We make crop-spraying equipment and sell it through farm dealers, who also train users and do repairs. They are asking for a folding four-rotor spraying drone with a 30 litre load that travels in a pickup.

1. Carry 30 kg of spray liquid. Full thrust must be at least 1.8 times the full take-off weight.
2. Hover for 0.14 h with a full tank, drawing no more than 8.3 kW. Use 52 V battery packs, which our dealers' chargers take.
3. Folded, stand within 1,100 mm long, 950 mm wide and 1,000 mm high.
4. Weigh no more than 42 kg with battery and no liquid, so that two people can lift it.
5. One person unfolds it and changes the battery without tools. No latch needs more than 60 N.
6. Spray up to 10 L/min over a swath of at least 4 m. No dripping when spraying stops.
7. Work at 7 m/s over the crop with a full tank.
8. Survive a landing at three times its full weight, and careless folding.
9. Live outdoors, wet, with water-based crop chemicals, and be rinsed daily. The filling opening is at least 150 mm across, and the tank drains without tools.
10. A dealer can change a damaged arm with hand tools, without cutting or soldering leads.
11. We plan 200 machines a year. Works cost, with one battery, should stay under €8,000, and tooling must pay for itself at that volume.

Our shop has saws, lathes, machining centres, a sheet laser, a press brake, welding and an assembly hall. Regular suppliers cover castings, forgings, extrusions, plastics and rubber moulding, printed parts, composites, springs, coatings, circuit boards and standard drives.

# The design

**What the machine must lift**

I allow 26 kg for the empty machine and 10.5 kg for the battery. With 30 kg of liquid, take-off is 66.5 kg, or 652 N: 163 N per rotor. I size each rotor and its arm for 350 N, at 3,700 rpm. The motor controllers stop at 3,450 rpm, clear of blade flutter, where each rotor gives 304 N: 4 × 304 / 652 = 1.87 times the weight.

Three load cases size the structure:

- Design thrust at the fold joint: 350 N × 0.515 m = 180 N m.
- Landing at 3 g: 3 × 652 / 4 = 489 N per leg.
- Careless folding, if the arm folds downward and is let fall: about 15 J, an estimate.

**Layout choices**

| Choice | Taken | Rejected, and why |
|---|---|---|
| Arm fold | Straight down | Level swing: lift then levers the pin sideways in its bores, so wear there tips the rotor |
| Propeller | 1,092 mm | 900 mm: power rises as 1/diameter, 8.3 × 1,092 / 900 = 10.1 kW |
| Deck plates | 3 mm aluminium | Carbon: about 0.21 m² of plate weighs 1.7 kg; carbon saves some 0.7 kg, 1% of take-off, at a higher price |
| Spray outlets | One disc under each rotor | Separate boom: another folding structure to carry and pay for |

The hinges stand 615 mm above the ground. A hanging arm reaches 595 mm from its pin to the lamp's end, so it clears level ground by about 20 mm. The blades fold back along the arm. Neighbouring rotors stand 1,208 mm apart across the machine, which leaves 116 mm between propeller circles.

The tank hangs in the middle of the frame, with the battery behind it and the electronics in front. Two pairs of decks, 60 mm apart, are joined by 60 × 20 × 1.5 mm box beams.

**A fold joint that lift closes**

The hinge pin lies 28 mm below the tube's axis. Lift presses the faces of root and socket together above the pin, so, beyond its preload, the latch carries only the arm's weight and landing shocks. The latch is a lever and link that passes dead centre by 3°. A turnbuckle sets its preload, estimated at 1.3 kN. A leaf catch keeps the lever shut.

At the root's dowels the moment is 350 × 0.601 = 210 N m. Over 63 mm between deck centres that is 3.3 kN in each deck. The upper deck takes it on one 8 mm dowel: 3,340 / (8 × 3) = 139 MPa in bearing. The lower deck has two dowels.

The arm is a 45 × 42 mm carbon tube. At its inner end, 350 × 0.449 = 157 N m over 2,157 mm³ gives 73 MPa, without counting the spigot inside.

A falling arm lands on a 10 mm rubber buffer. The estimated 8 kN on the 8 mm pin, in double shear, is about 80 MPa.

**Rotor drive**

Ideal hover power is 163 N × 8.5 m/s = 1.39 kW per rotor, or 5.6 kW in all. A draw of 8.3 kW therefore demands at least 67% overall efficiency.

- **Hover torque:** even if all the electric power reached the shaft, 2,075 W / 265 rad/s = 7.8 N m. The motor is rated for 8 N m.
- **Full thrust torque:** 7.8 × (3,450 / 2,530)² = 14.5 N m, against a peak of 17 N m.

Direct drive is enough, so there is no gearbox. Two 6001 bearings carry the shaft. Thrust goes through the clamped inner rings to a shoulder in the base, not into a circlip.

The blades are glass-filled nylon, because moulding suits 1,600 blades a year and the cost aim. Their pull at 3,700 rpm is estimated at 4.2 kN. Beside the bush, about 140 mm² carries it at 30 MPa. Each blade turns on a shoulder screw held in both hub and clamp plate.

**Liquid path**

Two 6 L/min pumps feed four spinning discs, 2.5 L/min each at full flow. The liquid stands about 0.6 m above the discs' valves, a head of 0.06 bar. The valves open at 0.3 bar, so the tank can't siphon out. The neck has a 174 mm mouth. The strainer bowls unscrew by hand and drain the tank.

**Pieces, materials and processes at 200 a year**

| Family | Material | Process | What it asks of the shape |
|---|---|---|---|
| Flat decks, cheeks, clamp plates | 6061-T6 | Laser | Flat outlines; precise holes drilled or reamed |
| Upper front deck | 5052-H32 | Laser, bend | Four canopy tabs at 4 mm inside radius |
| Roots, sockets, motor mounts | 6061-T6 | Sawn extrusion, milled | One constant section along the arm |
| Motor base, cap, spacers | 6061-T6 | Turn, mill | Bearing seats in one chucking |
| Hinge and latch pins | Stainless 420 | Turn, harden, grind | Plain shank |
| Legs, crossbars | 6061-T6 tube | Bend in T4 temper, then age to T6 | 50 mm bend radius |
| Tank | HDPE | Rotational mould | Even 3 mm wall, closed inserts |
| Canopy, pump cover | ASA | Vacuum form | 3° draft |
| Blades, trays, straps, leg clamps | PA6-GF30 | Injection mould | Draft and no undercuts |
| Board box and lid | PA12 | Powder printing | No mould for 200 boxes |
| Gaskets, buffers | EPDM foam, EPDM rubber | Cut from sheet or strip | Flat |

Battery, motor windings and magnets, controllers, pumps, atomiser motors, avionics, carbon tubes and standard fasteners are bought.

**Leads and hoses across an opening joint**

Hover takes 8,300 / 52 = 160 A. Two 25 mm² leads carry it at 6.4 A/mm² to copper bars in a gasketed box between the front decks. A pair of leads runs to a keyed plug in each root, then across the open joint and through the arm tube.

Each hose passes under its root and swings out in a bight behind the hanging arm. Raising the arm draws that slack out.

**Build and repair order**

1. Screw and dowel the roots to the lower decks. Add beams, battery posts and camera, then the upper decks. Bolt the frame through to the leg shoes and fit the upper dowels.
2. Wire and close the board box on the bench, then slide it in.
3. Fit legs, crossbars, pumps and avionics.
4. Build each arm complete with motor, rod and propeller. Plug it in, pin it and set its latch.
5. Fit canopy, tank and lid. The battery goes in last.

For an arm change, the dealer opens the plugs and hose collets and draws the hinge and latch pins. The root stays in the frame.

**Check against the brief**

The arm fuses, the current limit at low voltage, the flight limits and the water rating of battery and socket asked for below are not yet in the model that follows, and it can't be released without them.

1. **Load and thrust:** 30 kg carried; the tank's brim volume is estimated at 37 litres. Thrust is 1.87 times the weight by calculation. To be tested.
2. **Hover:** 8.3 × 0.14 = 1.16 kWh, 75% of the 1.55 kWh, 52 V pack. That 67% efficiency is reached isn't shown: the losses of rotor, motor and controller have to be worked out. Power and time to be tested.
3. **Folded size:** met, 958 × 838 × 864 mm with the foam blade holders on, against 1,100 × 950 × 1,000 mm.
4. **Mass:** 36.5 kg estimated, under 42 kg; to be weighed.
5. **Handling:** arms, blades, rods and battery need no tools. The latch needs an estimated 48 N to shut and 37 N to open; to be tested.
6. **Spraying:** pump capacity is 12 L/min. Flow through the whole line, swath and drip stop are to be tested.
7. **Speed:** the blade root's fatigue limit is estimated at 10 m/s with a full tank; 7 m/s to be tested.
8. **Landing and falling arm:** the leg bends with 489 N × 0.103 m = 50 N m at the crossbar, 82 MPa over 614 mm³. Both cases to be tested.
9. **Wet use:** filling opening met at 174 mm against 150 mm; draining without tools met, but for about 2 mm left round the outlets. The canopy is open below, so a jet can reach the radio, power module and hub, and the camera hangs below its rim. All four are bought in jet-proof IP65 cases. That leaves the radio without a fan: its free faces alone would run some 90 K warm at 8 W, so its case is aluminium and passes the heat to the deck under it. This cooling is to be tested. The battery and its socket have no water rating in the model yet; one has to be specified. Rinsing to be tested.
10. **Arm change:** the leads part at plugs and the pins come out with hand tools, so nothing is cut or soldered. Reaching the plugs inside the root is to be tested.
11. **Cost:** not costed, nor is the tooling's payback at 200 machines a year; both have to be worked out before release. Aluminium decks, moulded nylon blades, formed covers and the rotationally moulded tank serve it.

Trade-offs, some of which need a change before release:

- Losing one rotor means losing the machine. The flight controller must hold it to 10 m above the ground, 8 m/s and a boundary 50 m clear of people, and stop the other rotors within 0.5 s. These limits aren't set in the model yet, and the buyer has still to be asked whether they suit the work. Left to coast they would push for longer, so the motor controllers brake them through the motors: at the 17 N m peak, an estimated 0.017 kg m² × 361 rad/s / 17 = 0.36 s, which leaves 0.14 s to notice the loss. Until they stand still they can add at most 3 × 304 / 36.5 × 0.5 = 12.5 m/s with an empty tank. A fall from 10 m takes 1.43 s and carries it (8 + 12.5) × 1.43 = 29 m, after some 7 m in the half second before; the rest is for wind and an upward throw. The shut-down is to be tested.
- Blade flutter is expected from about 4,000 rpm, only 8% above the 3,700 rpm that the rotors are sized for. The motor controllers therefore cap the speed at 3,450 rpm, which leaves 16% and 350 × (3,450 / 3,700)² = 304 N per rotor; a spin test must confirm the flutter speed.
- At 3,700 rpm the rotors would draw an estimated 590 A from a pack with a 600 A peak. The speed cap brings this to about 590 × (3,450 / 3,700)³ = 478 A. A nearly empty pack has less voltage and so gives more current for the same thrust: at 42 V about 478 × 52 / 42 = 592 A, to which pumps and atomisers add some 12 A. That is over the peak, so the motor controllers need a current limit at low voltage; the thrust it leaves has to be worked out, then tested on such a pack.
- The arm feeds have no fuses of their own and depend on the battery's protection. Each needs a fuse at the bus bars that carries full thrust but opens before its lead burns; its rating, and room for it in the box, have to be worked out.
- A dry spray line must be bled by hand.

design.py (build123d, millimetres) builds the pieces and their assembly, and ends with product, the parts list, where each made piece names the folder of its shop programs. Its other words: bodies: what moves as one, the first standing still; joins: how the copies of a body hold; joints: a tree, each at 0 in the pose drawn; stops: copies that meet at the end of a range; loops: pins that close a linkage; followers: pushed along until they touch; cables: drawn only; order: each copy with the way it comes from, and how far; show: about six seconds of the product at work; limbs: a latch, tab or flap that bends as part of its piece; carries: the load of its use; yearly: how many are made in a year; spec: the ratings, loads, sizes and flows of such a product; drives: what moves each axis; tools: tool points with their payload; balances: it walks, flies, swims or balances; tolerances: datums, sizes and fits that matter, by piece. Part 1 of 5:

FILE: design.py
"""Folding four-rotor crop sprayer, 30 litres, drawn folded for transport.

Arm pieces are drawn as in flight, about the fold pin: x out along the arm, z up.
"""
import math
from functools import cache

from build123d import *


# ---- Layout
HINGE_X, HINGE_Z = 240, 615
HINGE_Y = 300
FOLD = 87
HEADINGS = (225, 315, 45, 135)  # arms 1 to 4: front left, front right, rear right, rear left
SIDES = ((-1, -1), (1, -1), (1, 1), (-1, 1))
CLEAR = {3: 3.4, 4: 4.5, 5: 5.5, 6: 6.6}
CLOSE = 4.2  # for an M4 screw that also clocks what it passes through
RUN = 0.04  # comes off every pin that turns
LEAD_IN = 0.5
BOND = 0.1  # comes off every bonded seat
WAVE_T = 0.5  # a DIN 137 wave washer, pressed flat
CLINCH = {4: (5.4, 7.9), 5: (6.4, 8.7)}  # seat and body of a self-clinching nut
INSERT_L = {3: 4, 4: 6}  # heat-set inserts, in holes 1 mm over their thread

# ---- Arm tube, root and socket
TUBE_D, TUBE_BORE, TUBE_Z, TUBE_END = 45, 42, 28, 575
FACE_X = 8  # root and socket butt here in flight
ROOT_BACK, ROOT_W, ROOT_WALL, ROOT_RIB, ROOT_GAP = -110, 48, 4, 22, 35
ROOT_LOW, ROOT_TOP, ROOT_FLOOR = -8, 52, 6
ROOT_TOP_SCREWS = [(x, y) for x in (-72, -100) for y in (-5.5, 5.5)]
ROOT_LOW_SCREWS = [(x, y) for x in (-72, -100) for y in (-10, 10)]
DOWEL_D, DOWEL_L, ROOT_TOP_DOWELS, ROOT_LOW_DOWELS = 8, 10, [(-86, 0)], [(-72, 0), (-100, 0)]  # they take the arm's moment, 3.3 kN at each deck
DOWEL_PRESS = 0.02  # the dowels' holes are reamed under size, so that every dowel is tight
DOWEL_HOLE = DOWEL_D - DOWEL_PRESS
HINGE_PIN, BUSH_D, BUSH_L, BUSH_FLANGE = 8, 10, 8.5, 1  # flanged bush ISO 3547
TONGUE_R, TONGUE_W, TONGUE_HEEL = 8.5, 32.8, 32
KEEL_LOW, KEEL_BOLT_Z, KEEL_BOLTS_X = -2, 3.5, (37, 50)
KEEL_SAW_D, KEEL_SAW_AT = 63, (44, -17.5)  # the slit that the keel's two bolts draw shut
SOCKET_END, SOCKET_BORE, SOCKET_SCREW_X, FLAT_W = 66, 38, 37, 11
LUG_R, LUG_W, LUG_SLOT, LUG_SLOT_Z = 6, 16, 6.2, 54
SPIGOT_IN, SPIGOT_OUT, SPIGOT_BORE, SPIGOT_MOUTH = 56, 62, 28, 36
TUBE_SCREW_X = 78  # under the tube; it sets the rotor's axis while the bond cures
BAND_X, BAND_W, BAND_T = 96, 10, 0.8
# The hanging arm's tongue lies on a rubber buffer; an arm that is let fall (15 J) sinks 4 mm into it and puts 8 kN on the pin
BUFFER_T, BUFFER_W, BUFFER_H, BUFFER_Z = 10, 30, 18, -21
STOP_FACE, STOP_LIP, STOP_BACK, STOP_LOW = -TONGUE_R - BUFFER_T, 4.5, -54, -31
STOP_SCREWS = [(-32, y) for y in (-8, 8)]

# ---- Toggle latch: lever pin on the root, link pin on the socket
LEVER_AT, LUG_AT = (2, 58), (22, 62)
LATCH_PIN, LEVER_L, LINK_L, PAST_CENTRE = 5, 68, 47.9, 3  # the link is set to 1.3 kN: 48 N shuts the lever and 37 N opens it
LEVER_W, LEVER_GAP, LEVER_NECK, LEVER_WEB_Z = 28, 22.4, 10.2, 7
LEVER_WEB_X, LEVER_WIDE_TO, LEVER_POCKET_TO, POCKET_R = 9, 56, 77, 3.5
LEVER_SIDE = [(-5.5, -5.5, 5.4), (8, -4.5, 20), (30, -3, 60), (58, -7, 30), (74, -7, 7), (86, 8, 3), (84, 15, 2), (70, 10.5, 20), (16, 14, 14), (-5.5, 4.5, 5.4)]
LEVER_EYE_L, LUG_EYE_L, TURNBUCKLE_AT, TURNBUCKLE_L = 20, 25, 9, 24  # the link: two eye bolts of opposite hands in a long nut
# Safety catch: a leaf on the socket's far side, whose window drops over a stud in the lever; a thumb presses it aside
CATCH_T, CATCH_W, CATCH_R, CATCH_FOOT, CATCH_GAP, CATCH_WINDOW = 0.8, 12, 4, 6, 0.3, (4, 5)
CATCH_JOGGLE, CATCH_FLARE, CATCH_TAB, CATCH_LIFT = 18, 25, 11, 5
STUD_AT, STUD_D, STUD_L, STUD_OUT = (27.5, 10), 3, 30, 2.6
STUD_GRIP = 3.08  # the stud is a grooved pin, ISO 8742; the ridges of its middle third are drawn as a band

# ---- Motor mount and motor
MOTOR_X, MOUNT_FROM, MOUNT_WALL = 515, 488, 3
PLATFORM_W, PLATFORM_Z, PLATFORM_T = 72, 59, 5
PINCH_W, PINCH_SLIT, PINCH_LOW, PINCH_Z, PINCH_X = 17.2, 2, -12, -5, (500, 540, 566)
MOUNT_BOLT_X, LAMP_SCREW_X, MOUNT_FLAT = 528, 568, 26
MOTOR_SCREWS = [(x, y) for x in (-21, 21) for y in (-31, 31)]
PHASE_NOTCH, PHASE_NOTCH_R = 22, 30
MOTOR_D, BASE_D, BASE_T, TOWER_D, TOWER_H = 100, 96, 6, 36, 46
STATOR_D, STATOR_L, STATOR_AT, AIR_GAP = 88, 30, 15, 0.5
SHAFT_D, BEARING_D, BEARING_W, BEARING_AT = 12, 28, 8, (7, 36)  # 6001 bearings
CIRCLIP_D, CIRCLIP_T, CIRCLIP_LUG = 29.4, 1.2, 4.8  # DIN 472 ring and groove for a 28 mm bore
END_WASHER_T, SHAFT_SHORT, SHAFT_THREAD = 2, 0.5, 12  # a screw in the shaft's end clamps the inner rings against the cap
CAN_FROM, CAN_TO, CAN_BORE, CAP_TOP = 8, 51, 94, 63
CAP_SPIGOT, CAP_WEB, CAP_RIM, CAP_NOSE = 3, 3.5, 85, 16
VENTS, VENT_W, VENT_TOP = 18, 9, 57
PILOT_D, PILOT_H, SHAFT_PRESS = 16, 4, 0.03

# ---- Propeller
HUB_BOSS_D, HUB_BOSS_H, HUB_W, HUB_T, HUB_BLOCK = 42, 9, 26, 9, 28
HUB_RIB_W = 13  # a rib under each blade bolt takes its thread
HUB_SCREWS = [(x, y) for x in (-9, 9) for y in (-9, 9)]
BLADE_Y, BLADE_EYE_D, BLADE_EYE_T, BLADE_BUSH_D, WASHER_T, CLAMP_T = 30, 30, 10, 12, 1.2, 5
BLADE_BOLT, BLADE_SHOULDER, BLADE_THREAD = 8, 25, 11  # ISO 7379; the shoulder is borne in reamed holes of both hub and clamp
SPRING_D, SPRING_T, SPRING_FREE, SPRING_GAP = 16, 0.6, 1.05, 1.6  # two disc springs in series press on each blade with 300 N
BLADE_STEP, BLADE_EDGE, GATE_FLAT, EYE_WEB, EYE_WALL = 43, 1, 14.5, 6.4, 3
EYE_RIM_END, EYE_WEB_END, EYE_BLEND_R, EYE_BOSS_R = 4, 18, 20, 2.5  # the eye's rim, web and boss run out into the neck without a step, for forward flight bends it once a turn
# leading edge, trailing edge, thickness and pitch angle, at each step from the bolt; a pair lifts 163 N at 2530 rpm and 350 N at 3700
# At 3700 rpm a blade pulls with 4.2 kN; it is thick enough in damp nylon to flutter only above 4000 rpm
BLADE_ROWS = {0: (12.5, -12.5, 10, 0), 0.4: (14.5, -16.5, 7, 1), 1: (16, -27, 6.5, 10), 2: (20, -41, 6.5, 21), 3: (21, -39, 6.5, 22), 4: (21, -35, 6.5, 20), 5: (21, -32, 6.5, 18.5),
              6: (20, -29, 6.3, 17), 7: (19, -25, 6, 15.5), 8: (18, -22, 5.4, 14.5), 9: (16, -19, 4.6, 13.5), 10: (14, -16, 3.8, 12.5), 11: (8, -14, 2.9, 11.5), 12: (-7, -14, 1.6, 10.5)}
BLADE_RISE, BLADE_NECK_RISE = 1.5, 3  # at each step, and over the first: the blade is coned, so that its own pull takes most of the thrust's moment off the eye
HOLDER_X, HOLDER_T, HOLDER_W, HOLDER_FROM, HOLDER_TO = 178, 15, 128, -8, 186
HOLDER_WINDOW, HOLDER_WINDOW_Z, HOLDER_MOUTH, HOLDER_OFF = (108, 42), 150, 34, 12  # it is drawn off over the blade tips at this angle
HOLDER_SQUEEZE = 2  # of the jaw's teeth on the tube

# ---- Motor controller
ESC_X, ESC_L, ESC_W, ESC_H = 398, 126, 56, 32
TRAY_Z, TRAY_H, TRAY_WALL, TRAY_EAR_T = 54, 18, 3, 4
ESC_SCREWS = [(x, y) for x in (-55, 55) for y in (-20, 20)]
STRAP_X, STRAP_L, STRAP_WALL, STRAP_W = 393, 60, 3, 80
STRAP_SCREWS = [(x, y) for x in (-22, 22) for y in (-34, 34)]
LEAD_HOLE, LEAD_OUT_HOLE, LEAD_OUT_X = 22, 14, 466
DRAFT, SPLIT = 1.5, 0.5
CORNER_R, RIB_R = 1.5, 1  # inside corners of the nylon mouldings: between walls, and at the foot of ribs and bosses

# ---- Spray rod
ROD_PIVOT, ROD_D, ROD_BORE = (520, -55), 18, 15
KNUCKLE_D, KNUCKLE_TANG, KNUCKLE_END_R, KNUCKLE_SHOULDER, KNUCKLE_L = 32, 14, 17, 25, 70
KNUCKLE_FLANGE, KNUCKLE_SEAT = (42, 5), 38
CHEEK_T, PIVOT_HOLE, PIVOT_SPRING_T = 3, 6.3, 0.7  # the wing nut draws its disc spring flat
PIVOT_SQUARE = 6.4  # the bolt's neck, which the cheek holds against turning
CLIP_X, CLIP_L, CLIP_TAB, CLIP_W, CLIP_WALL = 262, 20, 14, 38, 6
CLIP_MOUTH, CLIP_WEB = 12, 10
CUP_AT, CUP_L, CUP_D, CUP_FLANGE, CUP_SEAT = 357, 42, 44, 3, 32  # from the rod's pivot
CUP_SCREWS = [(x, y) for x in (-13, 13) for y in (-13, 13)]
BARREL_D, BARREL_L, DISC_D, DISC_H, DISC_WALL, DISC_GAP = 44, 36, 74, 11, 2, 4
NIPPLE_X, NIPPLE_Z, VALVE_L = -29, 25, 22
TIE_AT, TIE_W, TIE_T, TIED_HOSE, TIED_LEAD = 150, 4, 1, (-12.3, 4.5), (-10, -4.2)

DECK_T, DECK_GAP = 3, ROOT_TOP - ROOT_LOW
DECK_LOW, DECK_UP = HINGE_Z + ROOT_LOW - DECK_T, HINGE_Z + ROOT_TOP
DECK_TOP = DECK_UP + DECK_T
FRONT_DECK = [(107, -345, 8), (212, -240, 4), (212, -206, 3), (196, -200, 4), (196, -120, 6), (168, -120, 6), (168, -168, 20), (144, -192, 20)]
REAR_DECK = [(135, 365, 15), (180, 320, 15), (180, 272, 8), (212, 240, 6), (212, 222, 6), (196, 206, 6), (196, 120, 6), (168, 120, 6), (168, 146, 6), (123, 146, 4), (123, 288, 6)]
BEAM_X, BEAM_L, BEAM_W, BEAM_WALL, BEAM_BOLTS_Y = 182, 400, 20, 1.5, (132, 188)
CROSS_Y, CROSS_L, CROSS_BOLT_X = 325, 220, 95
SLEEVE_D, SLEEVE_BORE = 10, 6.4
BATTERY_Y, POST_X, POST_Y, POST_D, POST_THREAD = 219, 126, 47, 18, 12
POSTS = [(x, BATTERY_Y + y) for x in (-POST_X, POST_X) for y in (-POST_Y, POST_Y)]
TAB_W, TAB_R, TAB_LOW, CANOPY_SCREW_Z = 18, 4, 646, 655
TANK_BOLTS = [(x, y) for x in (-BEAM_X, BEAM_X) for y in (-78, 70)]
PAD_L, PAD_T, PAD_R, PAD_SQUEEZE, PAD_ASIDE = 30, 12, 3, 1.2, 23

# ---- Landing gear
LEG_D, LEG_WALL, LEG_Y, LEG_SPLAY, LEG_RAKE, LEG_KNEE, LEG_BEND_R = 25, 1.5, 160, 13, 12, 140, 50
SHOE_W, SHOE_L, SHOE_T, SHOE_BOSS, SHOE_H, SHOE_BOLT_Z = 35, 76, 16, 33, 68, -48
BAR_D, BAR_WALL, BAR_Z, BAR_DIP, BAR_FLAT, BAR_SHOULDER, BAR_BEND_R, BAR_SHORT = 20, 1.5, 337, 40, 68, 142, 50, 17
TEE_WALL, TEE_L, TEE_H, TEE_FLANGE, TEE_BOSS_H = 3, 70, 62, 4, 12
TEE_BOLTS, TEE_BACK_BOLTS = [(30, -18.5), (56, -18.5), (30, 18.5)], [(-20.5, -20), (-20.5, 20)]
RADAR_SCREW_X = 20

# ---- Canopy
CANOPY_LOW, CANOPY_WALL, CANOPY_DRAFT = 582, 2, 3
CANOPY_NOSE, CANOPY_FRONT, CANOPY_SIDE, CANOPY_BACK = -377, 120, 228, -188
CANOPY_FACET = 474.5  # x - y of the corner facets
CROWN_Z, CROWN_R, CROWN_RISE = 727, 480, 4
CONE_X, CONE_Y, CONE_TOP, CONE_TIP_D, CONE_ANGLE = 135, -279, 768, 31, 15
RIDGE_W, RIDGE_FROM, RIDGE_H = 144, -300, 3
NOTCH_W, BACK_NOTCH_W, BACK_NOTCH_TOP = 53, 430, 676

# ---- Tank
TANK_WALL, TANK_EDGE_R, TANK_SEAT, TANK_LOW = 3, 16, DECK_UP + PAD_T - PAD_SQUEEZE, 385
TANK_FRONT_VIEW = [(189, 781, 30), (212, 750, 40), (212, TANK_SEAT, 20), (161, TANK_SEAT, 8), (155, 545, 60), (124, 455, 60), (112, 340, 10)]
TANK_CROWN = (0, 799, 1200)
TANK_FRONT, TANK_BACK = -183, 138
TANK_SIDE_VIEW = [(TANK_FRONT, 900, 10), (TANK_FRONT, 538, 24), (-112, 520, 12), (-108, TANK_LOW, 24), (20, TANK_LOW, 80), (TANK_BACK, 430, 40), (TANK_BACK, 900, 10)]
FLUTES_X, FLUTE_Z, FLUTE_L, FLUTE_R, FLUTE_DEPTH = (-90, -30, 30, 90), 625, 280, 26, 6  # they stiffen the back
NECK_AT, NECK_D, NECK_TOP, NECK_MOUTH = (-71, -50), 200, 842, 174
NECK_LUG_Z, NECK_LUG_D, NECK_LUG_H = 812, 18, 7
NECK_PITCH, THREAD_Z, THREAD_TURNS, THREAD_H, THREAD_TIP, THREAD_FLANK = 6, 826, 1.75, 3.5, 1.6, 15
THREAD_ROOM, THREAD_PLAY = 1, 0.8  # on the radius and along the axis: the neck is as moulded
OUTLETS, OUTLET_D, FLOAT_AT, FLOAT_D = [(-84, -60), (84, -60)], 16, (0, -30), 10
STRAINER_TOP, STRAINER_L, STRAINER_PORT, STRAINER_BORE_L = TANK_LOW - 7, 50, 19, 14
STRAINER_SEAL = (11, 15, 2.5)  # a flat seal in the strainer's socket; the outlet's end squeezes it to 2
TANK_INSERT_D, TANK_INSERT_L = 12, 14  # closed inserts, heat-set in moulded pockets: the wall runs unbroken over them
LID_Z, LID_D, LID_LUGS, LID_VENT, LID_THREAD_L = 824, 213, 6, 16, 9
LID_CHAMFER = 2  # both ends of the lid's thread are chamfered to below its root, so that they run out blunt
GASKET_T, GASKET_SQUEEZE, GASKET_BORE = 4, 1, 186  # a bead in the lid lands on the neck at this squeeze

# ---- Pumps and their cover
BRACKET_Y, BRACKET_T, BRACKET_R, BRACKET_NECK, BRACKET_W = -186.5, 3, 7.5, 140, 228
BRACKET_FLANGE, BRACKET_HEAD, BRACKET_LOW = 28, 506, 426
BRACKET_SCREWS = [(x, -207) for x in (-45, 45)]
PUMP_X, PUMP_Z, PUMP_OUTLET_Y, PUMP_L, ELBOW_Y = 58, 462, 43, 52, 64
TEE_LEAN = 35  # the tee's branch leans toward the bracket's window
PUMP_SCREWS = [(x, z) for x in (-22, 22) for z in (-22, 22)]
COVER_STAND, COVER_WALL, COVER_TOP, COVER_BACK, COVER_FOLD, COVER_LEAN, COVER_DRAFT = 10, 2, 512, -125, 428, 18, 3
COVER_FACE = BRACKET_Y - COVER_STAND - COVER_WALL
COVER_VIEW = [(140, 560, 10), (124, 345, 14), (94, 337, 14), (62, 372, 10)]
COVER_FLAT, COVER_STAND_D = 114, 7.1
COVER_SCREWS = [(x, z) for x in (-104, 104) for z in (497, 440)]
METER_AT = (-40, 494)
METER_SCREWS = [(METER_AT[0] + x, METER_AT[1]) for x in (-10, 10)]
HOSE_TEE = (204, -217)
HOSE_BIGHT = 106  # each hose swings out behind its hanging arm, which draws this slack out as it is raised
BLEED_AT, BLEED_D, BLEED_L, BLEED_KNOB = (-12, 0, -18), 5, 6, (12, 6)  # a bleed screw on each hose tee, facing inward under the deck

# Both boards and the bus bars lie in a sealed box between the front decks; heights are from the lower deck's top
BOX, BOX_AT, BOX_WALL, BOX_FOOT, BOX_H, BOX_RIM, BOX_RIM_T = (172, 104), (0, -247), 2.5, 3, 50, 11, 6
BOX_FEET = [(x, y) for x in (-70, 70) for y in (-38, 24)]
BOX_SCREWS = [(x, y) for x in (-66, -22, 22, 66) for y in (-48, 48)] + [(x, 0) for x in (-82, 82)]
BOX_GASKET_T, BOX_GASKET_GAP, BOX_GASKET_W, BOX_LID_T, BOSS_D, BOSS_H = 3, 2, 3.5, 3, 7, 5
BOX_LID_HOLE = 3.6  # ISO 273 coarse, for the scatter of two printed pieces
ENTRY, ENTRY_Z = (82, 28), 28  # the membrane plates in the side walls
POWER_BOARD, POWER_BOARD_T = (88, 78), 1.6
POWER_BOARD_HOLES = [(x, y) for x in (-39, 39) for y in (-34, 34)]
BUS_T, BUS_GAP, BUS_NECK, BUS_HEAD_X, BUS_HEAD_W = 3, 6, 14, 52, 16  # plus lies behind the box's middle, minus before it
TERMINALS_AT, TERMINAL_W, TERMINAL_H, TERMINAL_PITCH = [(x, 10) for x in (-30, 30)], 10, 6.5, 4.435  # REDCUBE WP-THRBU, nine pins
LUGS_Y = {-1: {"battery": 10, "front": 22.5, "rear": 33.5}, 1: {"front": 10, "rear": 22.5}}  # on the left and right head of each bar
LUG_SIZES = {"battery": (13, 2.5, 10.5, 27), "front": (9.5, 1.5, 6.5, 21), "rear": (9.5, 1.5, 6.5, 21)}  # palm's width and thickness, barrel, reach
SPRAY_BOARD, SPRAY_BOARD_AT, SPRAY_BOARD_T = (90, 60), (0, -242), 1.6
SPRAY_BOARD_HOLES = [(x, y) for x in (-41, 41) for y in (-26, 26)]
# Sockets on the boards, in the frame's x and y from each board's middle; those at the side edges are there on both sides
FEED_SOCKET = (18, -33)
PUMP_SOCKET_Y, ATOMISER_SOCKET_Y, INLET_X, BUS_X, METER_X, LEVEL_X = -12, (0.5, 13), 14, 0, -12, -23
ARM_PLUG_X, ARM_PLUG, ARM_PLUG_Z, ARM_PLUG_PITCH = -72, (48, 26, 12), 33, 13
COMPASS_DROP, COMPASS_SIZE = 430, (22, 36)  # down the right rear leg, far from the heavy leads
CAMERA_AT, CAMERA_SCREW_X, CAMERA_DROP, CAMERA_LAMP_X = (0, -307), 20, 45, 32
BATTERY_SIZE, BATTERY_HANG, BATTERY_HEAD, BATTERY_HEAD_W = (240, 132), 220, 72, 276
GUIDE_T, GUIDE_PLAY, GUIDE_CATCH, GUIDE_DRAFT, HORN_H, HORN_W, WEDGE_H = 3, 0.4, 6.5, 0.6, 52, 44, 30
GUIDE_SCREWS = [(23, y) for y in (-40, 40)]
COUPLING_D, COUPLING_L = 14, 16
PORT_Y, PORT_H, PORT_SCREW_X = 306, 34, 45
FRONT_WINDOW, FRONT_WINDOW_AT = (76, 16), (0, -303)
SIDE_WINDOW, LOWER_WINDOWS_AT, HUB_WINDOW_AT = (24, 52), [(-108, -262), (108, -262)], (108, -246)
WINDOW_R, TRIM_T, TRIM_LIP = 6, 1, 2
PORT_WINDOW = (0, 302, 44, 14)
# Leads to the rear run in a lane between tank and side beam, tied to the beam; on the left the battery's leads lie lowest, on rubber trims
LANE_OFF, LANE_TOP_Z, LANE_TIES_Y = 5.7, 654, (-34, 114)
LANE_X = BEAM_X - BEAM_W / 2 - LANE_OFF
BATTERY_LEAD_D, BATTERY_LEAD_Z = 9, (612.5, 621.5)
LANE_TRIM, LANE_TRIM_Y = (20, 80), 150

X, Y, Z = Vector(1, 0, 0), Vector(0, 1, 0), Vector(0, 0, 1)
UP = (Align.CENTER, Align.CENTER, Align.MIN)
DOWN = (Align.CENTER, Align.CENTER, Align.MAX)
CUT = Mode.SUBTRACT


def sin(a):
    return math.sin(math.radians(a))


def cos(a):
    return math.cos(math.radians(a))


def tan(a):
    return math.tan(math.radians(a))


def facing(point, way, across=None):
    """A place whose z points the given way."""
    return Plane(origin=point, x_dir=across, z_dir=way).location


def outline(corners, inset=0):
    """A sketch through corners (x, y) or (x, y, radius)."""
    area = sum(a[0] * b[1] - a[1] * b[0] for a, b in zip(corners, [*corners[1:], corners[0]]))
    with BuildSketch() as sketch:
        Polygon(*[c[:2] for c in corners[::1 if area > 0 else -1]], align=None)
        for corner in corners:
            if len(corner) > 2:
                fillet(sketch.vertices().sort_by_distance((*corner[:2], 0))[0], corner[2])
        if inset:
            offset(amount=-inset)
    return sketch.sketch


def both_sides(half):
    """The corners of one side, and their mirror images."""
    return [*half, *[(-c[0], *c[1:]) for c in half[::-1]]]


def turned(profile):
    """A half section (radius, z), ready to revolve about z."""
    return Plane.XZ * outline(profile)


def lathe_piece(profile):
    with BuildPart() as piece:
        revolve(turned(profile), Axis.Z)
    return piece.part


def ring(bore, outside, height, start=0):
    with BuildPart() as piece:
        with BuildSketch(Plane.XY.offset(start)):
            Circle(outside / 2)
            Circle(bore / 2, mode=CUT)
        extrude(amount=height)
    return piece.part


def screw_boss(foot_r, top_r, height):
    """A drafted boss whose foot blends into the wall at z = 0."""
    return lathe_piece([(0, -1), (foot_r + RIB_R, -1), (foot_r + RIB_R, 0), (foot_r, 0, RIB_R), (top_r, height), (0, height)])


def lying_at(edges, z):
    """Those edges that lie flat at a height."""
    return [e for e in edges if all(abs((e @ t).Z - z) < 0.001 for t in (0, 0.4, 1))]


CORNERS = [Pos(sx * HINGE_X, sy * HINGE_Y, HINGE_Z) * Rot(0, 0, heading) for (sx, sy), heading in zip(SIDES, HEADINGS)]
ARMS = [corner * Rot(0, FOLD, 0) for corner in CORNERS]


def spot(place, x=0, y=0, z=0):
    return (place * Pos(x, y, z)).position


def way(place, x, y, z):
    return spot(place, x, y, z) - place.position


# ---------------------------------------------------------------- standard parts
CAP_HEAD = {3: (5.5, 3, 2.5), 4: (7, 4, 3), 5: (8.5, 5, 4), 6: (10, 6, 5)}
BUTTON_HEAD = {3: (5.7, 1.65, 2), 4: (7.6, 2.2, 2.5), 5: (9.5, 2.75, 3), 6: (10.5, 3.3, 4)}
LOCK_NUT = {4: (7, 3.2, 5), 5: (8, 4.7, 6.2), 6: (10, 5.2, 7)}


def screw(head, d, length, key, key_depth):
    with BuildPart() as piece:
        revolve(turned([(0, -length), (0.39 * d, -length), (d / 2, 0.11 * d - length), (d / 2, 0), *head, (0, head[-1][1])]), Axis.Z)
        with BuildSketch(Plane.XY.offset(head[-1][1])):
            RegularPolygon(key / 2, 6, major_radius=False)
        extrude(amount=-key_depth, mode=CUT)
    return piece.part


def cap_screw(d, length):
    across, high, key = CAP_HEAD[d]
    return screw([(across / 2, 0), (across / 2, 0.9 * high), (0.45 * across, high)], d, length, key, 0.55 * high)


def button_screw(d, length):
    across, high, key = BUTTON_HEAD[d]
    return screw([(across / 2, 0), (across / 2, 0.15 * high), (0.45 * across, 0.4 * high), (0.33 * across, 0.8 * high), (0.2 * across, high)], d, length, key, 0.6 * high)


def tapping_screw(d, length):
    return screw([(0.95 * d, 0), (0.95 * d, 0.48 * d), (0.65 * d, 0.82 * d)], d, length, 0.6 * d, 0.4 * d)


def nut(d, flats, high, crown_to=0):
    with BuildPart() as piece:
        with BuildSketch():
            RegularPolygon(flats / 2, 6, major_radius=False)
        extrude(amount=high)
        if crown_to:
            Cone(0.5 * flats, 0.4 * flats, crown_to, align=UP)
        Cylinder(d / 2, 60, mode=CUT)
    return piece.part


def lock_nut(d):
    return nut(d, *LOCK_NUT[d])


def clinch_nut(d):
    seat, body = CLINCH[d]
    return lathe_piece([(d / 2, -0.9), (seat / 2, -0.9), (seat / 2, 0), (body / 2, 0), (body / 2, 2), (d / 2, 2)])


def grommet(hole):
    """Rubber, as it sits in the arm tube's wall; about the tube's axis, with the hole toward +z."""
    with BuildPart() as piece:
        with BuildSketch(Plane.YZ):
            Circle(TUBE_D / 2 + 1.5)
            Circle(TUBE_BORE / 2 - 1.5, mode=CUT)
        extrude(amount=hole, both=True)
        Cylinder(hole / 2 + TRIM_LIP, TUBE_D, align=UP, mode=Mode.INTERSECT)
        with BuildPart(mode=CUT):
            with BuildSketch(Plane.YZ):
                Circle(TUBE_D / 2)
                Circle(TUBE_BORE / 2, mode=CUT)
            extrude(amount=hole, both=True)
            Cylinder(hole / 2, TUBE_D, align=UP, mode=CUT)
        Cylinder(hole / 2 - 1.5, TUBE_D, align=UP, mode=CUT)
    return piece.part


def edge_trim(w, h):
    """Rubber channel round a deck's window."""
    with BuildPart() as piece:
        for z, thick, lip in ((-TRIM_T, TRIM_T, TRIM_LIP), (0, DECK_T, 0), (DECK_T, TRIM_T, TRIM_LIP)):
            with BuildSketch(Plane.XY.offset(z)):
                RectangleRounded(w + 2 * lip, h + 2 * lip, WINDOW_R + lip)
                RectangleRounded(w - 2 * TRIM_T, h - 2 * TRIM_T, WINDOW_R - TRIM_T, mode=CUT)
            extrude(amount=thick)
    return piece.part


def e_clip(groove, outside, thick):
    with BuildPart() as piece:
        with BuildSketch():
            Circle(outside / 2)
            Circle(groove / 2, mode=CUT)
            Rectangle(outside, 0.82 * groove, align=(Align.MIN, Align.CENTER), mode=CUT)
        extrude(amount=thick)
    return piece.part


def make_circlip():
    with BuildPart() as piece:
        with BuildSketch():
            Circle(CIRCLIP_D / 2)
            Circle(BEARING_D / 2 - 2, mode=CUT)
            with PolarLocations((CIRCLIP_D - CIRCLIP_LUG) / 2 - 0.1, 2, -28, 112):
                Circle(CIRCLIP_LUG / 2)
                Circle(1, mode=CUT)
            Rectangle(BEARING_D, 7, align=(Align.MIN, Align.CENTER), mode=CUT)
        extrude(amount=CIRCLIP_T)
    return piece.part


def make_wing_nut():
    with BuildPart() as piece:
        Cone(6, 4.8, 9.8, align=UP)
        extrude(Plane.XZ * outline(both_sides([(4, 2.8), (11.5, 7.2), (15, 13.8), (10.2, 15.6), (4, 7.8)])), amount=1.2, both=True)
        Cylinder(3, 40, mode=CUT)
    return piece.part


def make_pivot_bolt():
    with BuildPart() as piece:
        revolve(turned([(0, -35), (3, -35), (3, 0), (7, 0), (7, 0.8), (4, 3.3, 6), (0, 3.3)]), Axis.Z)
        Box(PIVOT_SQUARE, PIVOT_SQUARE, 2.8, align=DOWN)
    return piece.part


def dowel(d, length):
    r, c = d / 2, d / 10
    return lathe_piece([(0, 0), (r - c, 0), (r, c), (r, length - c), (r - c, length), (0, length)])


def grooved_pin(d, length, grip):
    r, c, third = d / 2, d / 10, length / 3
    return lathe_piece([(0, 0), (r - c, 0), (r, c), (r, third), (grip / 2, third + 1), (grip / 2, 2 * third - 1), (r, 2 * third), (r, length - c), (r - c, length), (0, length)])


def heat_insert(d):
    return ring(d, d + 1, INSERT_L[d], -INSERT_L[d])


def cable_tie(bundle):
    """Drawn tight round circles (x, y, diameter); its head lies on the +x side of the first."""
    x, y, d = bundle[0]
    with BuildPart() as piece:
        with BuildSketch():
            with Locations((x + d / 2 + 2, y)):
                Rectangle(4, 6)
            for grow, mode in ((TIE_T, Mode.ADD), (0, CUT)):
                with BuildSketch(mode=mode):
                    for (x0, y0, d0), (x1, y1, d1) in zip(bundle, [*bundle[1:], bundle[0]]):
                        normal = math.degrees(math.atan2(y1 - y0, x1 - x0) - math.acos((d0 - d1) / 2 / math.hypot(x1 - x0, y1 - y0)))
                        ends = [(px + (pd / 2 + grow) * cos(normal), py + (pd / 2 + grow) * sin(normal)) for px, py, pd in ((x0, y0, d0), (x1, y1, d1))]
                        add(outline([(x0, y0), *ends, (x1, y1)]))
                        with Locations((x0, y0)):
                            Circle(d0 / 2 + grow)
                    if len(bundle) > 2:
                        add(outline([c[:2] for c in bundle]))
        extrude(amount=TIE_W / 2, both=True)
    return piece.part


def band_clamp(bore):
    """Worm-drive band; its housing lies toward -y."""
    r = bore / 2
    with BuildPart() as piece:
        Cylinder(r + BAND_T, BAND_W)
        with Locations((0, -r - 3.5, 0)):
            Box(16, 7, BAND_W)
        with Locations((10, -r - 4.5, 0)):
            Cylinder(3.5, 6, rotation=(0, 90, 0))
        Cylinder(r, 2 * BAND_W, mode=CUT)
    return piece.part


def make_blade_spring():
    """Disc spring at its free height; z = 0 is the rim that lies on its twin."""
    bore, r, dish = BLADE_BOLT / 2 + 0.1, SPRING_D / 2, SPRING_FREE - SPRING_T
    return lathe_piece([(bore, dish), (r, 0), (r, SPRING_T), (bore, SPRING_FREE)])


def make_blade_bolt():
    r, shoulder = (BLADE_BOLT - RUN) / 2, BLADE_SHOULDER
    with BuildPart() as piece:
        revolve(turned([(0, -shoulder - BLADE_THREAD), (3, -shoulder - BLADE_THREAD), (3, -shoulder), (r, -shoulder), (r, 0), (6.5, 0), (6.5, 5), (6, 5.5), (0, 5.5)]), Axis.Z)
        with BuildSketch(Plane.XY.offset(5.5)):
            RegularPolygon(2, 6, major_radius=False)
        extrude(amount=-3, mode=CUT)
    return piece.part


# ---------------------------------------------------------------- canopy, tank, lid, pump cover
def canopy_plan(z, inset):
    """The canopy's outline at a height: bowed nose, two corner facets, short sides."""
    d = (z - CANOPY_LOW) * tan(CANOPY_DRAFT) + inset
    side, back, facet = CANOPY_SIDE - d, CANOPY_BACK - d, CANOPY_FACET - d * math.sqrt(2)
    front = CANOPY_FRONT - d * tan(12)
    with BuildSketch(Plane.XY.offset(z)) as plan:
        with BuildLine():
            ThreePointArc((-front, front - facet), (0, CANOPY_NOSE + d), (front, front - facet))
            Polyline((front, front - facet), (side, side - facet), (side, back), (-side, back), (-side, side - facet), (-front, front - facet))
        make_face()
    return plan.sketch


def crown(inset):
    """The barrel that roofs the canopy; it rises toward the tank."""
    axis = Plane(origin=(0, CANOPY_NOSE, CROWN_Z), x_dir=X, z_dir=(0, cos(CROWN_RISE), sin(CROWN_RISE)))
    with BuildSketch(axis) as barrel:
        with Locations((0, CROWN_R)):
            Circle(CROWN_R - inset)
    return barrel.sketch


def canopy_ridge(inset):
    """The low panel on the middle of the roof, which widens toward the tank."""
    base = outline(both_sides([(RIDGE_W / 2 - 22, RIDGE_FROM, 25), (RIDGE_W / 2, CANOPY_BACK - 13, 20)]), inset + 0.01)
    with BuildPart() as ridge:
        extrude(Plane.XY.offset(CROWN_Z - 10) * base, amount=30, taper=20)
        extrude(crown(inset - RIDGE_H), amount=250, both=True, mode=Mode.INTERSECT)
    return ridge.part


@cache
def canopy_body(inset=0, low=CANOPY_LOW):
    """The canopy as a solid; with the wall as inset, the room inside it."""
    tip_r, top, drop = CONE_TIP_D / 2 - inset * tan(45 - CONE_ANGLE / 2), CONE_TOP - inset, 75
    with BuildPart() as body:
        loft([canopy_plan(low, inset), canopy_plan(CONE_TOP, inset)], ruled=True)
        extrude(crown(inset), amount=250, both=True, mode=Mode.INTERSECT)
        fillet([e for e in body.edges() if e.bounding_box().min.Z < low + 1 < e.bounding_box().max.Z], 10 - inset)
        fillet(body.faces().sort_by(Axis.Z)[-1].edges(), 6 - inset)
        add(canopy_ridge(inset))
        with Locations([(side * CONE_X, CONE_Y, top) for side in (-1, 1)]):
            Cone(tip_r + drop * tan(CONE_ANGLE), tip_r, drop, align=DOWN)
        fillet(body.edges().group_by(Axis.Z)[-1], 4 - inset)
        fillet([e for e in body.edges() if all(abs(math.hypot(abs((e @ t).X) - CONE_X, (e @ t).Y - CONE_Y) - 30) < 6 and (e @ t).Z > DECK_TOP for t in (0, 0.3, 0.6)) and is_sharp(body.part, e)], 4 + inset)
    return body.part


def make_canopy():
    with BuildPart() as canopy:
        add(canopy_body())
        add(canopy_body(CANOPY_WALL, CANOPY_LOW - 1), mode=CUT)
        for corner in CORNERS[:2]:
            with BuildSketch(Plane(corner * facing((-30, 0, TUBE_Z), -X, Y))):
                with Locations((0, 50)):
                    SlotCenterToCenter(100, NOTCH_W, rotation=90)
            extrude(amount=32, mode=CUT)
        extrude(Plane.XZ.offset(-CANOPY_BACK - 1) * outline(both_sides([(BACK_NOTCH_W / 2, CANOPY_LOW - 1), (BACK_NOTCH_W / 2, BACK_NOTCH_TOP, 8)])), amount=14, mode=CUT)
        with Locations(canopy_screws()):
            Cylinder(CLEAR[4] / 2, 12, mode=CUT)
    return canopy.part


def canopy_tabs():
    """Heading, distance of the canopy's rim, and sideways shift of the four tabs that carry it."""
    facet, aside = CANOPY_FACET / math.sqrt(2), 131
    return [(225, facet, aside), (315, facet, -aside), (0, CANOPY_SIDE, -222), (180, CANOPY_SIDE, 222)]


def canopy_screws():
    lean = (CANOPY_SCREW_Z - CANOPY_LOW) * tan(CANOPY_DRAFT)
    return [Rot(0, 0, heading) * facing((rim - lean, aside, CANOPY_SCREW_Z), (cos(CANOPY_DRAFT), 0, sin(CANOPY_DRAFT))) for heading, rim, aside in canopy_tabs()]


def thread_section(inner, outer, play=0):
    """The neck's thread between two radii; with play, the lid's groove."""
    def half(r):
        return THREAD_TIP / 2 + play / 2 + (NECK_D / 2 + THREAD_H - r) * tan(THREAD_FLANK)
    return [(inner, -half(inner)), (outer, -half(outer)), (outer, half(outer)), (inner, half(inner))]


def helical(corners, start, angle):
    """A section (radius, z) swept along the neck's thread, from a start angle and through a further angle."""
    with BuildPart() as piece:
        with BuildLine() as path:
            Helix(NECK_PITCH, NECK_PITCH * angle / 360, NECK_D / 2)
        sweep(turned(corners), path.line, is_frenet=True)
    return Pos(0, 0, NECK_PITCH * start / 360) * Rot(0, 0, start) * piece.part


@cache
def tank_body(inset=0):
    """The tank as a solid; with the wall as inset, the liquid's room."""
    with BuildPart() as body:
        extrude(Plane.XZ * outline([TANK_CROWN, *both_sides(TANK_FRONT_VIEW)], inset), amount=250, both=True)
        extrude(Plane.YZ * outline(TANK_SIDE_VIEW, inset), amount=250, both=True, mode=Mode.INTERSECT)
        fillet([e for e in body.edges() if is_sharp(body.part, e)], TANK_EDGE_R - inset)
        with Locations((*NECK_AT, NECK_TOP - inset)):
            Cylinder(NECK_D / 2 - inset, 90, align=DOWN)
        fillet(body.edges().group_by(Axis.Z)[-1], 4 - inset)
        fillet([e for e in body.edges() if e.center().Z > TANK_SEAT and is_sharp(body.part, e)], 4 + inset)
        if not inset:
            r = NECK_D / 2
            with Locations((*NECK_AT, THREAD_Z)):
                for n in range(round(THREAD_TURNS * 4)):
                    add(helical(thread_section(r - 1, r + THREAD_H), 90 * n, 90))
        r, out = NECK_LUG_D / 2 - inset, NECK_D / 2 + NECK_LUG_H - inset
        with Locations(facing((*NECK_AT, NECK_LUG_Z), X)):
            add(lathe_piece([(0, NECK_MOUTH / 2), (r, NECK_MOUTH / 2), (r, out, 6 - inset), (0, out)]))
        r, high = TANK_INSERT_D / 2 + inset, TANK_INSERT_L + inset
        with Locations([(*p, TANK_SEAT) for p in TANK_BOLTS]):
            add(lathe_piece([(0, -1), (r + 3, -1), (r + 3, inset), (r, inset, 1 + inset / 3), (r, high, 1 + inset), (0, high)]), mode=CUT)
        r, flute = FLUTE_R + inset, FLUTE_L / 2 + inset
        with Locations([(x, TANK_BACK + FLUTE_R - FLUTE_DEPTH, FLUTE_Z) for x in FLUTES_X]):
            add(lathe_piece([(0, -flute), (r, -flute, r - 0.01), (r, flute, r - 0.01), (0, flute)]), mode=CUT)
    return body.part


def is_sharp(solid, edge):
    middle = edge.position_at(0.4)
    normals = [f.normal_at(middle) for f in solid.faces() if any(edge.is_same(e) for e in f.edges())]
    return len(normals) == 2 and normals[0].get_angle(normals[1]) > 10


def make_tank():
    with BuildPart() as tank:
        add(tank_body())
        add(tank_body(TANK_WALL), mode=CUT)
        with Locations((*NECK_AT, NECK_TOP)):
            Cylinder(NECK_MOUTH / 2, 4 * TANK_WALL, mode=CUT)
        for places, d in ((OUTLETS, OUTLET_D + 0.5), ([FLOAT_AT], FLOAT_D + 0.5)):
            with Locations([(*p, TANK_LOW) for p in places]):
                Cylinder(d / 2, 4 * TANK_WALL, mode=CUT)
    return tank.part


LID_MINOR, LID_MAJOR = NECK_D / 2 + THREAD_ROOM, NECK_D / 2 + THREAD_H + THREAD_ROOM
LID_STOP = NECK_TOP - LID_Z
LID_ROOF = LID_STOP + GASKET_T - GASKET_SQUEEZE
LID_GROOVE_Z = THREAD_Z - LID_Z + THREAD_PLAY / 2  # the gasket lifts the lid against the thread's underside
LID_TOP = [(LID_D / 2 + 0.4, 0), (LID_D / 2, 24, 2.5), (93, 24, 1.5), (90, 32, 4), (68, 32, 4), (65, 19, 1.5), (LID_VENT / 2 + 0.3, 19), (LID_VENT / 2 + 0.3, 16), (67.4, 16, 4),
           (70.4, 29, 1.2), (87.9, 29, 1.2), (89.9, LID_ROOF + 1), (90, LID_STOP), (92, LID_STOP), (92.1, LID_ROOF)]


def lid_moulding(bore):
    """The lid with a plain skirt, whose bore has the corners given."""
    with BuildPart() as lid:
        with BuildSketch(Plane.XY.offset(22)):
            with PolarLocations(88, LID_LUGS):
                RectangleRounded(34, 4.4, 1.5)
        extrude(amount=18, taper=DRAFT)
        revolve(turned([(0, 0), (88, 0), (90.5, 23), (88.5, 30), (0, 30)]), Axis.Z, mode=CUT)
        revolve(turned(LID_TOP + bore), Axis.Z)
        with BuildSketch():
            with Locations((LID_D / 2 + 5.5, 0)):
                RectangleRounded(15, 14, 3)
            with Locations((LID_D / 2 + 7.5, 0)):
                Circle(2.5, mode=CUT)
        extrude(amount=2.5)  # eye for a tether
    return lid.part


LID_SEAT, LID_RELIEF, LID_CLEAR = LID_MINOR - 0.5, LID_STOP - 0.2, LID_MAJOR + 0.1  # the gasket's seat stays as moulded
LID_BORE = [(LID_SEAT, LID_ROOF), (LID_SEAT, LID_RELIEF), (LID_CLEAR, LID_RELIEF), (LID_CLEAR, LID_THREAD_L + LID_CHAMFER), (LID_MINOR, LID_THREAD_L), (LID_MINOR, LID_CHAMFER), (LID_CLEAR, 0)]


def make_lid():
    with BuildPart() as lid:
        add(lid_moulding(LID_BORE))
        with Locations((0, 0, LID_GROOVE_Z)):
            for n in range(-3, 7):
                add(helical(thread_section(LID_MINOR - 0.5, LID_MAJOR, THREAD_PLAY), 90 * n + 10, 90), mode=CUT)
    return lid.part


def cover_view(y, inset):
    """The pump cover seen from the front, at a depth: two horns over the pump inlets."""
    return Plane.XZ.offset(-y) * outline(both_sides(COVER_VIEW), inset + (COVER_BACK - y) * tan(COVER_DRAFT) + 0.01)


@cache
def cover_body(inset=0, back=COVER_BACK):
    face = COVER_FACE
    with BuildPart() as body:
        loft([cover_view(back, inset), cover_view(face - 1, inset)], ruled=True)
        side = [(face, 600), (face, COVER_FOLD, 12), (face + 110 * tan(COVER_LEAN), COVER_FOLD - 110), (0, COVER_FOLD - 110), (0, 600)]
        extrude(Plane.YZ * outline(side, inset), amount=200, both=True, mode=Mode.INTERSECT)
        extrude(outline(both_sides([(COVER_FLAT + 60, 0), (COVER_FLAT + 60, face + 70), (COVER_FLAT - 6, face - 7)]), inset), amount=600, mode=Mode.INTERSECT)
        fillet([e for e in body.edges() if e.center().Y < back - 1 and e.center().Z < COVER_VIEW[0][1] - 12 and is_sharp(body.part, e)], 5 - inset)
    return body.part


def make_pump_cover():
    with BuildPart() as cover:
        add(cover_body())
        add(cover_body(COVER_WALL, COVER_BACK + 0.1), mode=CUT)
        split(bisect_by=Plane.XY.offset(COVER_TOP), keep=Keep.BOTTOM)
        with Locations([facing((x, COVER_FACE, z), Y) for x, z in COVER_SCREWS]):
            Cylinder(CLEAR[4] / 2, 4 * COVER_WALL, mode=CUT)
        with Locations([facing((x, COVER_FACE, z), Y) for x, z in METER_SCREWS]):
            Cylinder(CLEAR[3] / 2, 4 * COVER_WALL, mode=CUT)
    return cover.part


# ---------------------------------------------------------------- propeller
def blade_station(k, hand):
    """The plane across the blade at step k, turned by its pitch; its x points to the leading edge."""
    pitch, rise = BLADE_ROWS[k][3], BLADE_NECK_RISE + (k - 1) * BLADE_RISE if k >= 1 else 0
    return Plane(origin=(k * BLADE_STEP, 0, rise), x_dir=(0, hand * cos(pitch), sin(pitch)), z_dir=(hand, 0, 0))


def blade_section(k, hand):
    lead, trail, thick = BLADE_ROWS[k][:3]
    chord, edge, belly = lead - trail, BLADE_EDGE / 2, thick - BLADE_EDGE
    share = min(0.5 + 0.04 * k * k, 0.8)
    fine = min(max(k - 4, 0) / 4, 1)  # full sections inboard for stiffness; outboard a fine tail, which keeps the mass forward
    shape = ((0.06, 0.58), (0.22, 0.97), (0.45, 0.97 - 0.33 * fine), (0.72, 0.7 - 0.46 * fine))
    if k < 1:  # the neck is a flat oval
        shape = ((0.06, 0.66), (0.25, 0.98), (0.75, 0.98), (0.94, 0.66))
    with BuildSketch(blade_station(k, hand)) as section:
        with BuildLine():
            Spline((lead, edge), *[(lead - chord * s, edge + belly * share * h) for s, h in shape], (trail, edge))
            Line((trail, edge), (trail, -edge))
            Spline((trail, -edge), *[(lead - chord * s, -edge - belly * (1 - share) * h) for s, h in shape[::-1]], (lead, -edge))
            Line((lead, -edge), (lead, edge))
        make_face()
    return section.sketch


def blade(hand):
    r, h = BLADE_EYE_D / 2, BLADE_EYE_T / 2
    with BuildPart() as piece:
        loft([blade_section(k, hand) for k in BLADE_ROWS])
        revolve(turned([(0, -h), (r - 0.15, -h), (r, 0), (r - 0.15, h), (0, h)]), Axis.Z)
        extrude(Plane.XZ * outline([(-r - 1, -h), (0.1 - GATE_FLAT, -h), (-GATE_FLAT, 0), (0.1 - GATE_FLAT, h), (-r - 1, h)]), amount=r, both=True, mode=CUT)
        boss, rim = BLADE_BUSH_D / 2 + EYE_WALL, r - EYE_WALL
        for side in (-1, 1):  # the eye is cored from both faces, between its rim and a boss
            face, web = side * h, side * EYE_WEB / 2
            revolve(turned([(0, face), (0, web), (rim - 0.1, web, 1), (rim, face)]), Axis.Z, mode=CUT)
            extrude(Plane.XZ * outline([(-EYE_RIM_END, face), (EYE_RIM_END, web, EYE_BLEND_R), (EYE_WEB_END, web, EYE_BLEND_R), (BLADE_STEP, 2 * face)]), amount=2 * r, both=True, mode=CUT)
            revolve(turned([(0, 0), (rim, 0), (rim, web), (boss, web, EYE_BOSS_R), (SPRING_D / 2, face), (0, face)]), Axis.Z)
        Cylinder(BLADE_BUSH_D / 2, 4 * h, mode=CUT)
    return piece.part


def make_blade_ccw():
    return blade(1)


def make_blade_cw():
    return blade(-1)


def make_blade_holder():
    """Foam: a window for both blades and a toothed jaw for the arm."""
    w = HOLDER_W / 2
    corners = both_sides([(w, HOLDER_TO, 12), (w, 100, 40), (w - 18, HOLDER_FROM, 8)])
    with BuildPart() as holder:
        extrude(outline(corners), amount=HOLDER_T)
        with BuildSketch():
            with Locations((0, HOLDER_WINDOW_Z)):
                RectangleRounded(*HOLDER_WINDOW, 4)
            with Locations((0, TUBE_Z)):
                Circle(TUBE_D / 2 - HOLDER_SQUEEZE)
                with PolarLocations(TUBE_D / 2, 5, -10, 250):
                    Circle(4)
            with Locations((0, HOLDER_FROM)):
                Rectangle(HOLDER_MOUTH, 2 * (TUBE_Z - HOLDER_FROM))
        extrude(amount=HOLDER_T, mode=CUT)
    return holder.part


# ---------------------------------------------------------------- fold joint and latch
def root_section():
    """The extrusion that the root is cut from, in (y, z)."""
    w, inner, gap, floor = ROOT_W / 2, ROOT_W / 2 - ROOT_WALL, ROOT_GAP / 2, ROOT_LOW + ROOT_FLOOR
    with BuildSketch() as section:
        add(outline(both_sides([(w, TUBE_Z), (w, ROOT_LOW, 1.5)])))
        add(outline(both_sides([(ROOT_RIB / 2, LEVER_AT[1] + LUG_R + 1), (ROOT_RIB / 2, TUBE_Z)])))
        with Locations((0, TUBE_Z)):
            Circle(w)
        add(outline(both_sides([(8, ROOT_TOP - ROOT_FLOOR, 8), (inner, TUBE_Z + 7, 14), (inner, 17, 3), (gap, 13, 3), (gap, floor, 0.5)])), mode=CUT)
    return section.sketch


def root_lug():
    """What is kept of the rib, in (x, z): a flat for the upper deck and the lever's lug."""
    x, z = LEVER_AT
    return outline([(ROOT_BACK, ROOT_LOW), (FACE_X, ROOT_LOW, FACE_X), (FACE_X, z + LUG_R, LUG_R), (x - LUG_R * tan(22.5), z + LUG_R, LUG_R - 0.01),
                    (x - LUG_R * tan(22.5) - (z + LUG_R - ROOT_TOP), ROOT_TOP, 9), (ROOT_BACK, ROOT_TOP)])

def make_hinge_root():
    with BuildPart() as root:
        extrude(Plane.YZ.offset(ROOT_BACK) * root_section(), amount=FACE_X - ROOT_BACK)
        extrude(Plane.XZ * root_lug(), amount=ROOT_W, both=True, mode=Mode.INTERSECT)
        with Locations((STOP_FACE - STOP_LIP, 0, ROOT_LOW)):  # the floor is cut back for the socket's tongue; the stop block's lip bears on its edge
            Box(40, ROOT_GAP, ROOT_FLOOR + 2, align=(Align.MIN, Align.CENTER, Align.MIN), mode=CUT)
        for (x, z), d in (((0, 0), HINGE_PIN), (LEVER_AT, LATCH_PIN)):
            with Locations(facing((x, 0, z), Y)):
                Cylinder(d / 2, 2 * ROOT_W, mode=CUT)
        with Locations([facing((0, side * ROOT_W / 2, 0), Y * side) for side in (-1, 1)]):
            Cone(HINGE_PIN / 2, HINGE_PIN / 2 + LEAD_IN, LEAD_IN, align=DOWN, mode=CUT)
        for top, low, d in ((ROOT_TOP_SCREWS, ROOT_LOW_SCREWS + STOP_SCREWS, 5), (ROOT_TOP_DOWELS, ROOT_LOW_DOWELS, DOWEL_HOLE)):
            with Locations([(*p, ROOT_TOP) for p in top] + [(*p, ROOT_LOW) for p in low]):
                Cylinder(d / 2, 2 * ROOT_FLOOR + 4, mode=CUT)
    return root.part


def stop_section():
    lip, top = STOP_FACE - STOP_LIP, ROOT_LOW + ROOT_FLOOR - 1
    return outline([(STOP_BACK, ROOT_LOW, 1), (lip, ROOT_LOW), (lip, top, 1), (STOP_FACE, top, 1), (STOP_FACE, STOP_LOW, 1), (STOP_SCREWS[0][0] - 6, STOP_LOW, 3), (STOP_BACK, ROOT_LOW - 6, 3)])


def make_stop_block():
    with BuildPart() as block:
        extrude(Plane.XZ * stop_section(), amount=BUFFER_W / 2, both=True)
        with Locations([(*p, STOP_LOW) for p in STOP_SCREWS]):
            Cylinder(CLEAR[5] / 2, ROOT_LOW - STOP_LOW, align=UP, mode=CUT)
    return block.part


def rubber_pad(w, h, thick):
    with BuildPart() as pad:
        with BuildSketch():
            RectangleRounded(w, h, PAD_R)
        extrude(amount=thick)
    return pad.part


def make_fold_buffer():
    return rubber_pad(BUFFER_H, BUFFER_W, BUFFER_T)


def socket_section(bore=SOCKET_BORE):
    with BuildSketch() as section:
        with Locations((0, TUBE_Z)):
            Circle(TUBE_D / 2)
            Rectangle(TUBE_D + 0.4, FLAT_W)
        add(outline(both_sides([(TONGUE_W / 2, TUBE_Z), (TONGUE_W / 2, -TONGUE_R - 2)])))
        add(outline(both_sides([(LUG_W / 2, LUG_AT[1] + LUG_R + 1), (LUG_W / 2, TUBE_Z)])))
        with Locations((0, TUBE_Z)):
            Circle(bore / 2, mode=CUT)
    return section.sketch


def socket_side():
    """Tongue and lug in (x, z). The tongue's heel leans so that it meets the buffer squarely."""
    top, (x, z), lean = TUBE_Z + TUBE_D / 2 + 0.2, LUG_AT, 90 - FOLD
    heel = lambda at: -(TONGUE_R + at * sin(lean)) / cos(lean)
    return outline([(-TONGUE_R, TONGUE_R, TONGUE_R - 0.01), (-TONGUE_R, heel(-TONGUE_R), TONGUE_R - 0.01), (TONGUE_HEEL, heel(TONGUE_HEEL), 4), (TONGUE_HEEL + 10, KEEL_LOW, 8),
                    (SOCKET_END, KEEL_LOW), (SOCKET_END, top), (x + 18, top, 6), (x + 3.5, z + LUG_R, LUG_R), (x - LUG_R, z + LUG_R, LUG_R - 0.01), (x - LUG_R, top, 5.2),
                    (FACE_X, top), (FACE_X, TONGUE_R, 5.2)])


LEVER_HOME = math.degrees(math.atan2(LUG_AT[1] - LEVER_AT[1], LUG_AT[0] - LEVER_AT[0])) - PAST_CENTRE
CATCH_WAY = spot(Pos(LEVER_AT[0] - SOCKET_SCREW_X, 0, LEVER_AT[1] - TUBE_Z) * Rot(0, -LEVER_HOME, 0), STUD_AT[0], 0, STUD_AT[1])  # from the catch's screw to the stud, with the lever home
CATCH_SEAT = TUBE_D / 2 + 0.2 - CATCH_T
CATCH_SEATS = {side: facing((SOCKET_SCREW_X, side * CATCH_SEAT, TUBE_Z), Y * side, CATCH_WAY) for side in (-1, 1)}


def make_arm_socket():
    with BuildPart() as socket:
        extrude(Plane.YZ.offset(-TONGUE_R - 1) * socket_section(), amount=SOCKET_END + TONGUE_R + 1)
        extrude(Plane.XZ * socket_side(), amount=TUBE_D, both=True, mode=Mode.INTERSECT)
        with Locations((LUG_AT[0], 0, LUG_SLOT_Z)):
            Box(60, LUG_SLOT, 30, align=UP, mode=CUT)
        with Locations(list(CATCH_SEATS.values())):  # a groove across each flat keys the catch's foot
            Box(2 * FLAT_W, CATCH_W + 0.2, 2, align=UP, mode=CUT)
        with BuildSketch(Plane.XZ):
            with Locations((KEEL_SAW_AT[0] + 20, KEEL_SAW_AT[1])):
                SlotCenterToCenter(40, KEEL_SAW_D)
        extrude(amount=PINCH_SLIT / 2, both=True, mode=CUT)
        for (x, z), d in (((0, 0), BUSH_D), (LUG_AT, LATCH_PIN), ((SOCKET_SCREW_X, TUBE_Z), CLOSE)):
            with Locations(facing((x, 0, z), Y)):
                Cylinder(d / 2, 2 * TUBE_D, mode=CUT)
        with Locations([facing((x, 0, KEEL_BOLT_Z), Y) for x in KEEL_BOLTS_X]):
            Cylinder(2, TONGUE_W, align=UP, mode=CUT)
            Cylinder(CLEAR[4] / 2, TONGUE_W, align=DOWN, mode=CUT)
    return socket.part


def catch_path():
    """The middle of the leaf's thickness, from foot to thumb tab, in (along, outward)."""
    foot, drop, flare = CATCH_T / 2, CATCH_SEAT - LEVER_W / 2 - CATCH_GAP, CATCH_WAY.length + 5.5
    return [(-CATCH_FOOT, foot), (CATCH_FOOT + 2, foot), (CATCH_FOOT + 2 + drop / tan(CATCH_JOGGLE), foot - drop), (flare, foot - drop),
            (flare + CATCH_TAB * cos(CATCH_FLARE), foot - drop + CATCH_TAB * sin(CATCH_FLARE))]


def make_latch_catch():
    with BuildPart() as catch:
        with BuildSketch(Plane.XZ):
            with BuildLine():
                FilletPolyline(*catch_path(), radius=CATCH_R + CATCH_T / 2)
            trace(line_width=CATCH_T)
        extrude(amount=CATCH_W / 2, both=True)
        Cylinder(CLEAR[4] / 2, 4, mode=CUT)
        with BuildSketch():
            with Locations((CATCH_WAY.length, 0)):
                RectangleRounded(*CATCH_WINDOW, 1)
        extrude(amount=-CATCH_SEAT, mode=CUT)
    return catch.part


SPIGOT_SECTION = [(SPIGOT_BORE / 2 + 1, -SPIGOT_IN), ((SOCKET_BORE - BOND) / 2 - 0.6, -SPIGOT_IN), ((SOCKET_BORE - BOND) / 2, 0.6 - SPIGOT_IN), ((SOCKET_BORE - BOND) / 2, 0),
                  ((TUBE_BORE - BOND) / 2, 0), ((TUBE_BORE - BOND) / 2, SPIGOT_OUT - 0.8), ((TUBE_BORE - BOND) / 2 - 0.8, SPIGOT_OUT), (SPIGOT_MOUTH / 2, SPIGOT_OUT),
                  (SPIGOT_MOUTH / 2, 24), (SPIGOT_BORE / 2, 18), (SPIGOT_BORE / 2, 1 - SPIGOT_IN)]


def make_arm_spigot():
    with BuildPart() as spigot:
        revolve(turned(SPIGOT_SECTION), Axis.Z)
        with Locations(facing((0, 0, SOCKET_SCREW_X - SOCKET_END), Y)):
            Cylinder(2, 2 * TUBE_D, mode=CUT)
        with Locations(facing((0, 0, TUBE_SCREW_X - SOCKET_END), -X)):
            Cylinder(2, TUBE_D, align=UP, mode=CUT)
    return spigot.part


def make_arm_tube():
    with BuildPart() as tube:
        with BuildSketch(Plane.YZ.offset(SOCKET_END)):
            Circle(TUBE_D / 2)
            Circle(TUBE_BORE / 2, mode=CUT)
        extrude(amount=TUBE_END - SOCKET_END)
        with Locations((STRAP_X, 0, 0)):
            Cylinder(LEAD_HOLE / 2, TUBE_D, align=UP, mode=CUT)
        for x, d in ((LEAD_OUT_X, LEAD_OUT_HOLE), (TUBE_SCREW_X, CLOSE)):
            with Locations((x, 0, 0)):
                Cylinder(d / 2, TUBE_D, align=DOWN, mode=CUT)
        for x, d in ((MOUNT_BOLT_X, CLEAR[4]), (LAMP_SCREW_X, CLEAR[3])):
            with Locations(facing((x, 0, 0), Y)):
                Cylinder(d / 2, 2 * TUBE_D, mode=CUT)
    return tube.part
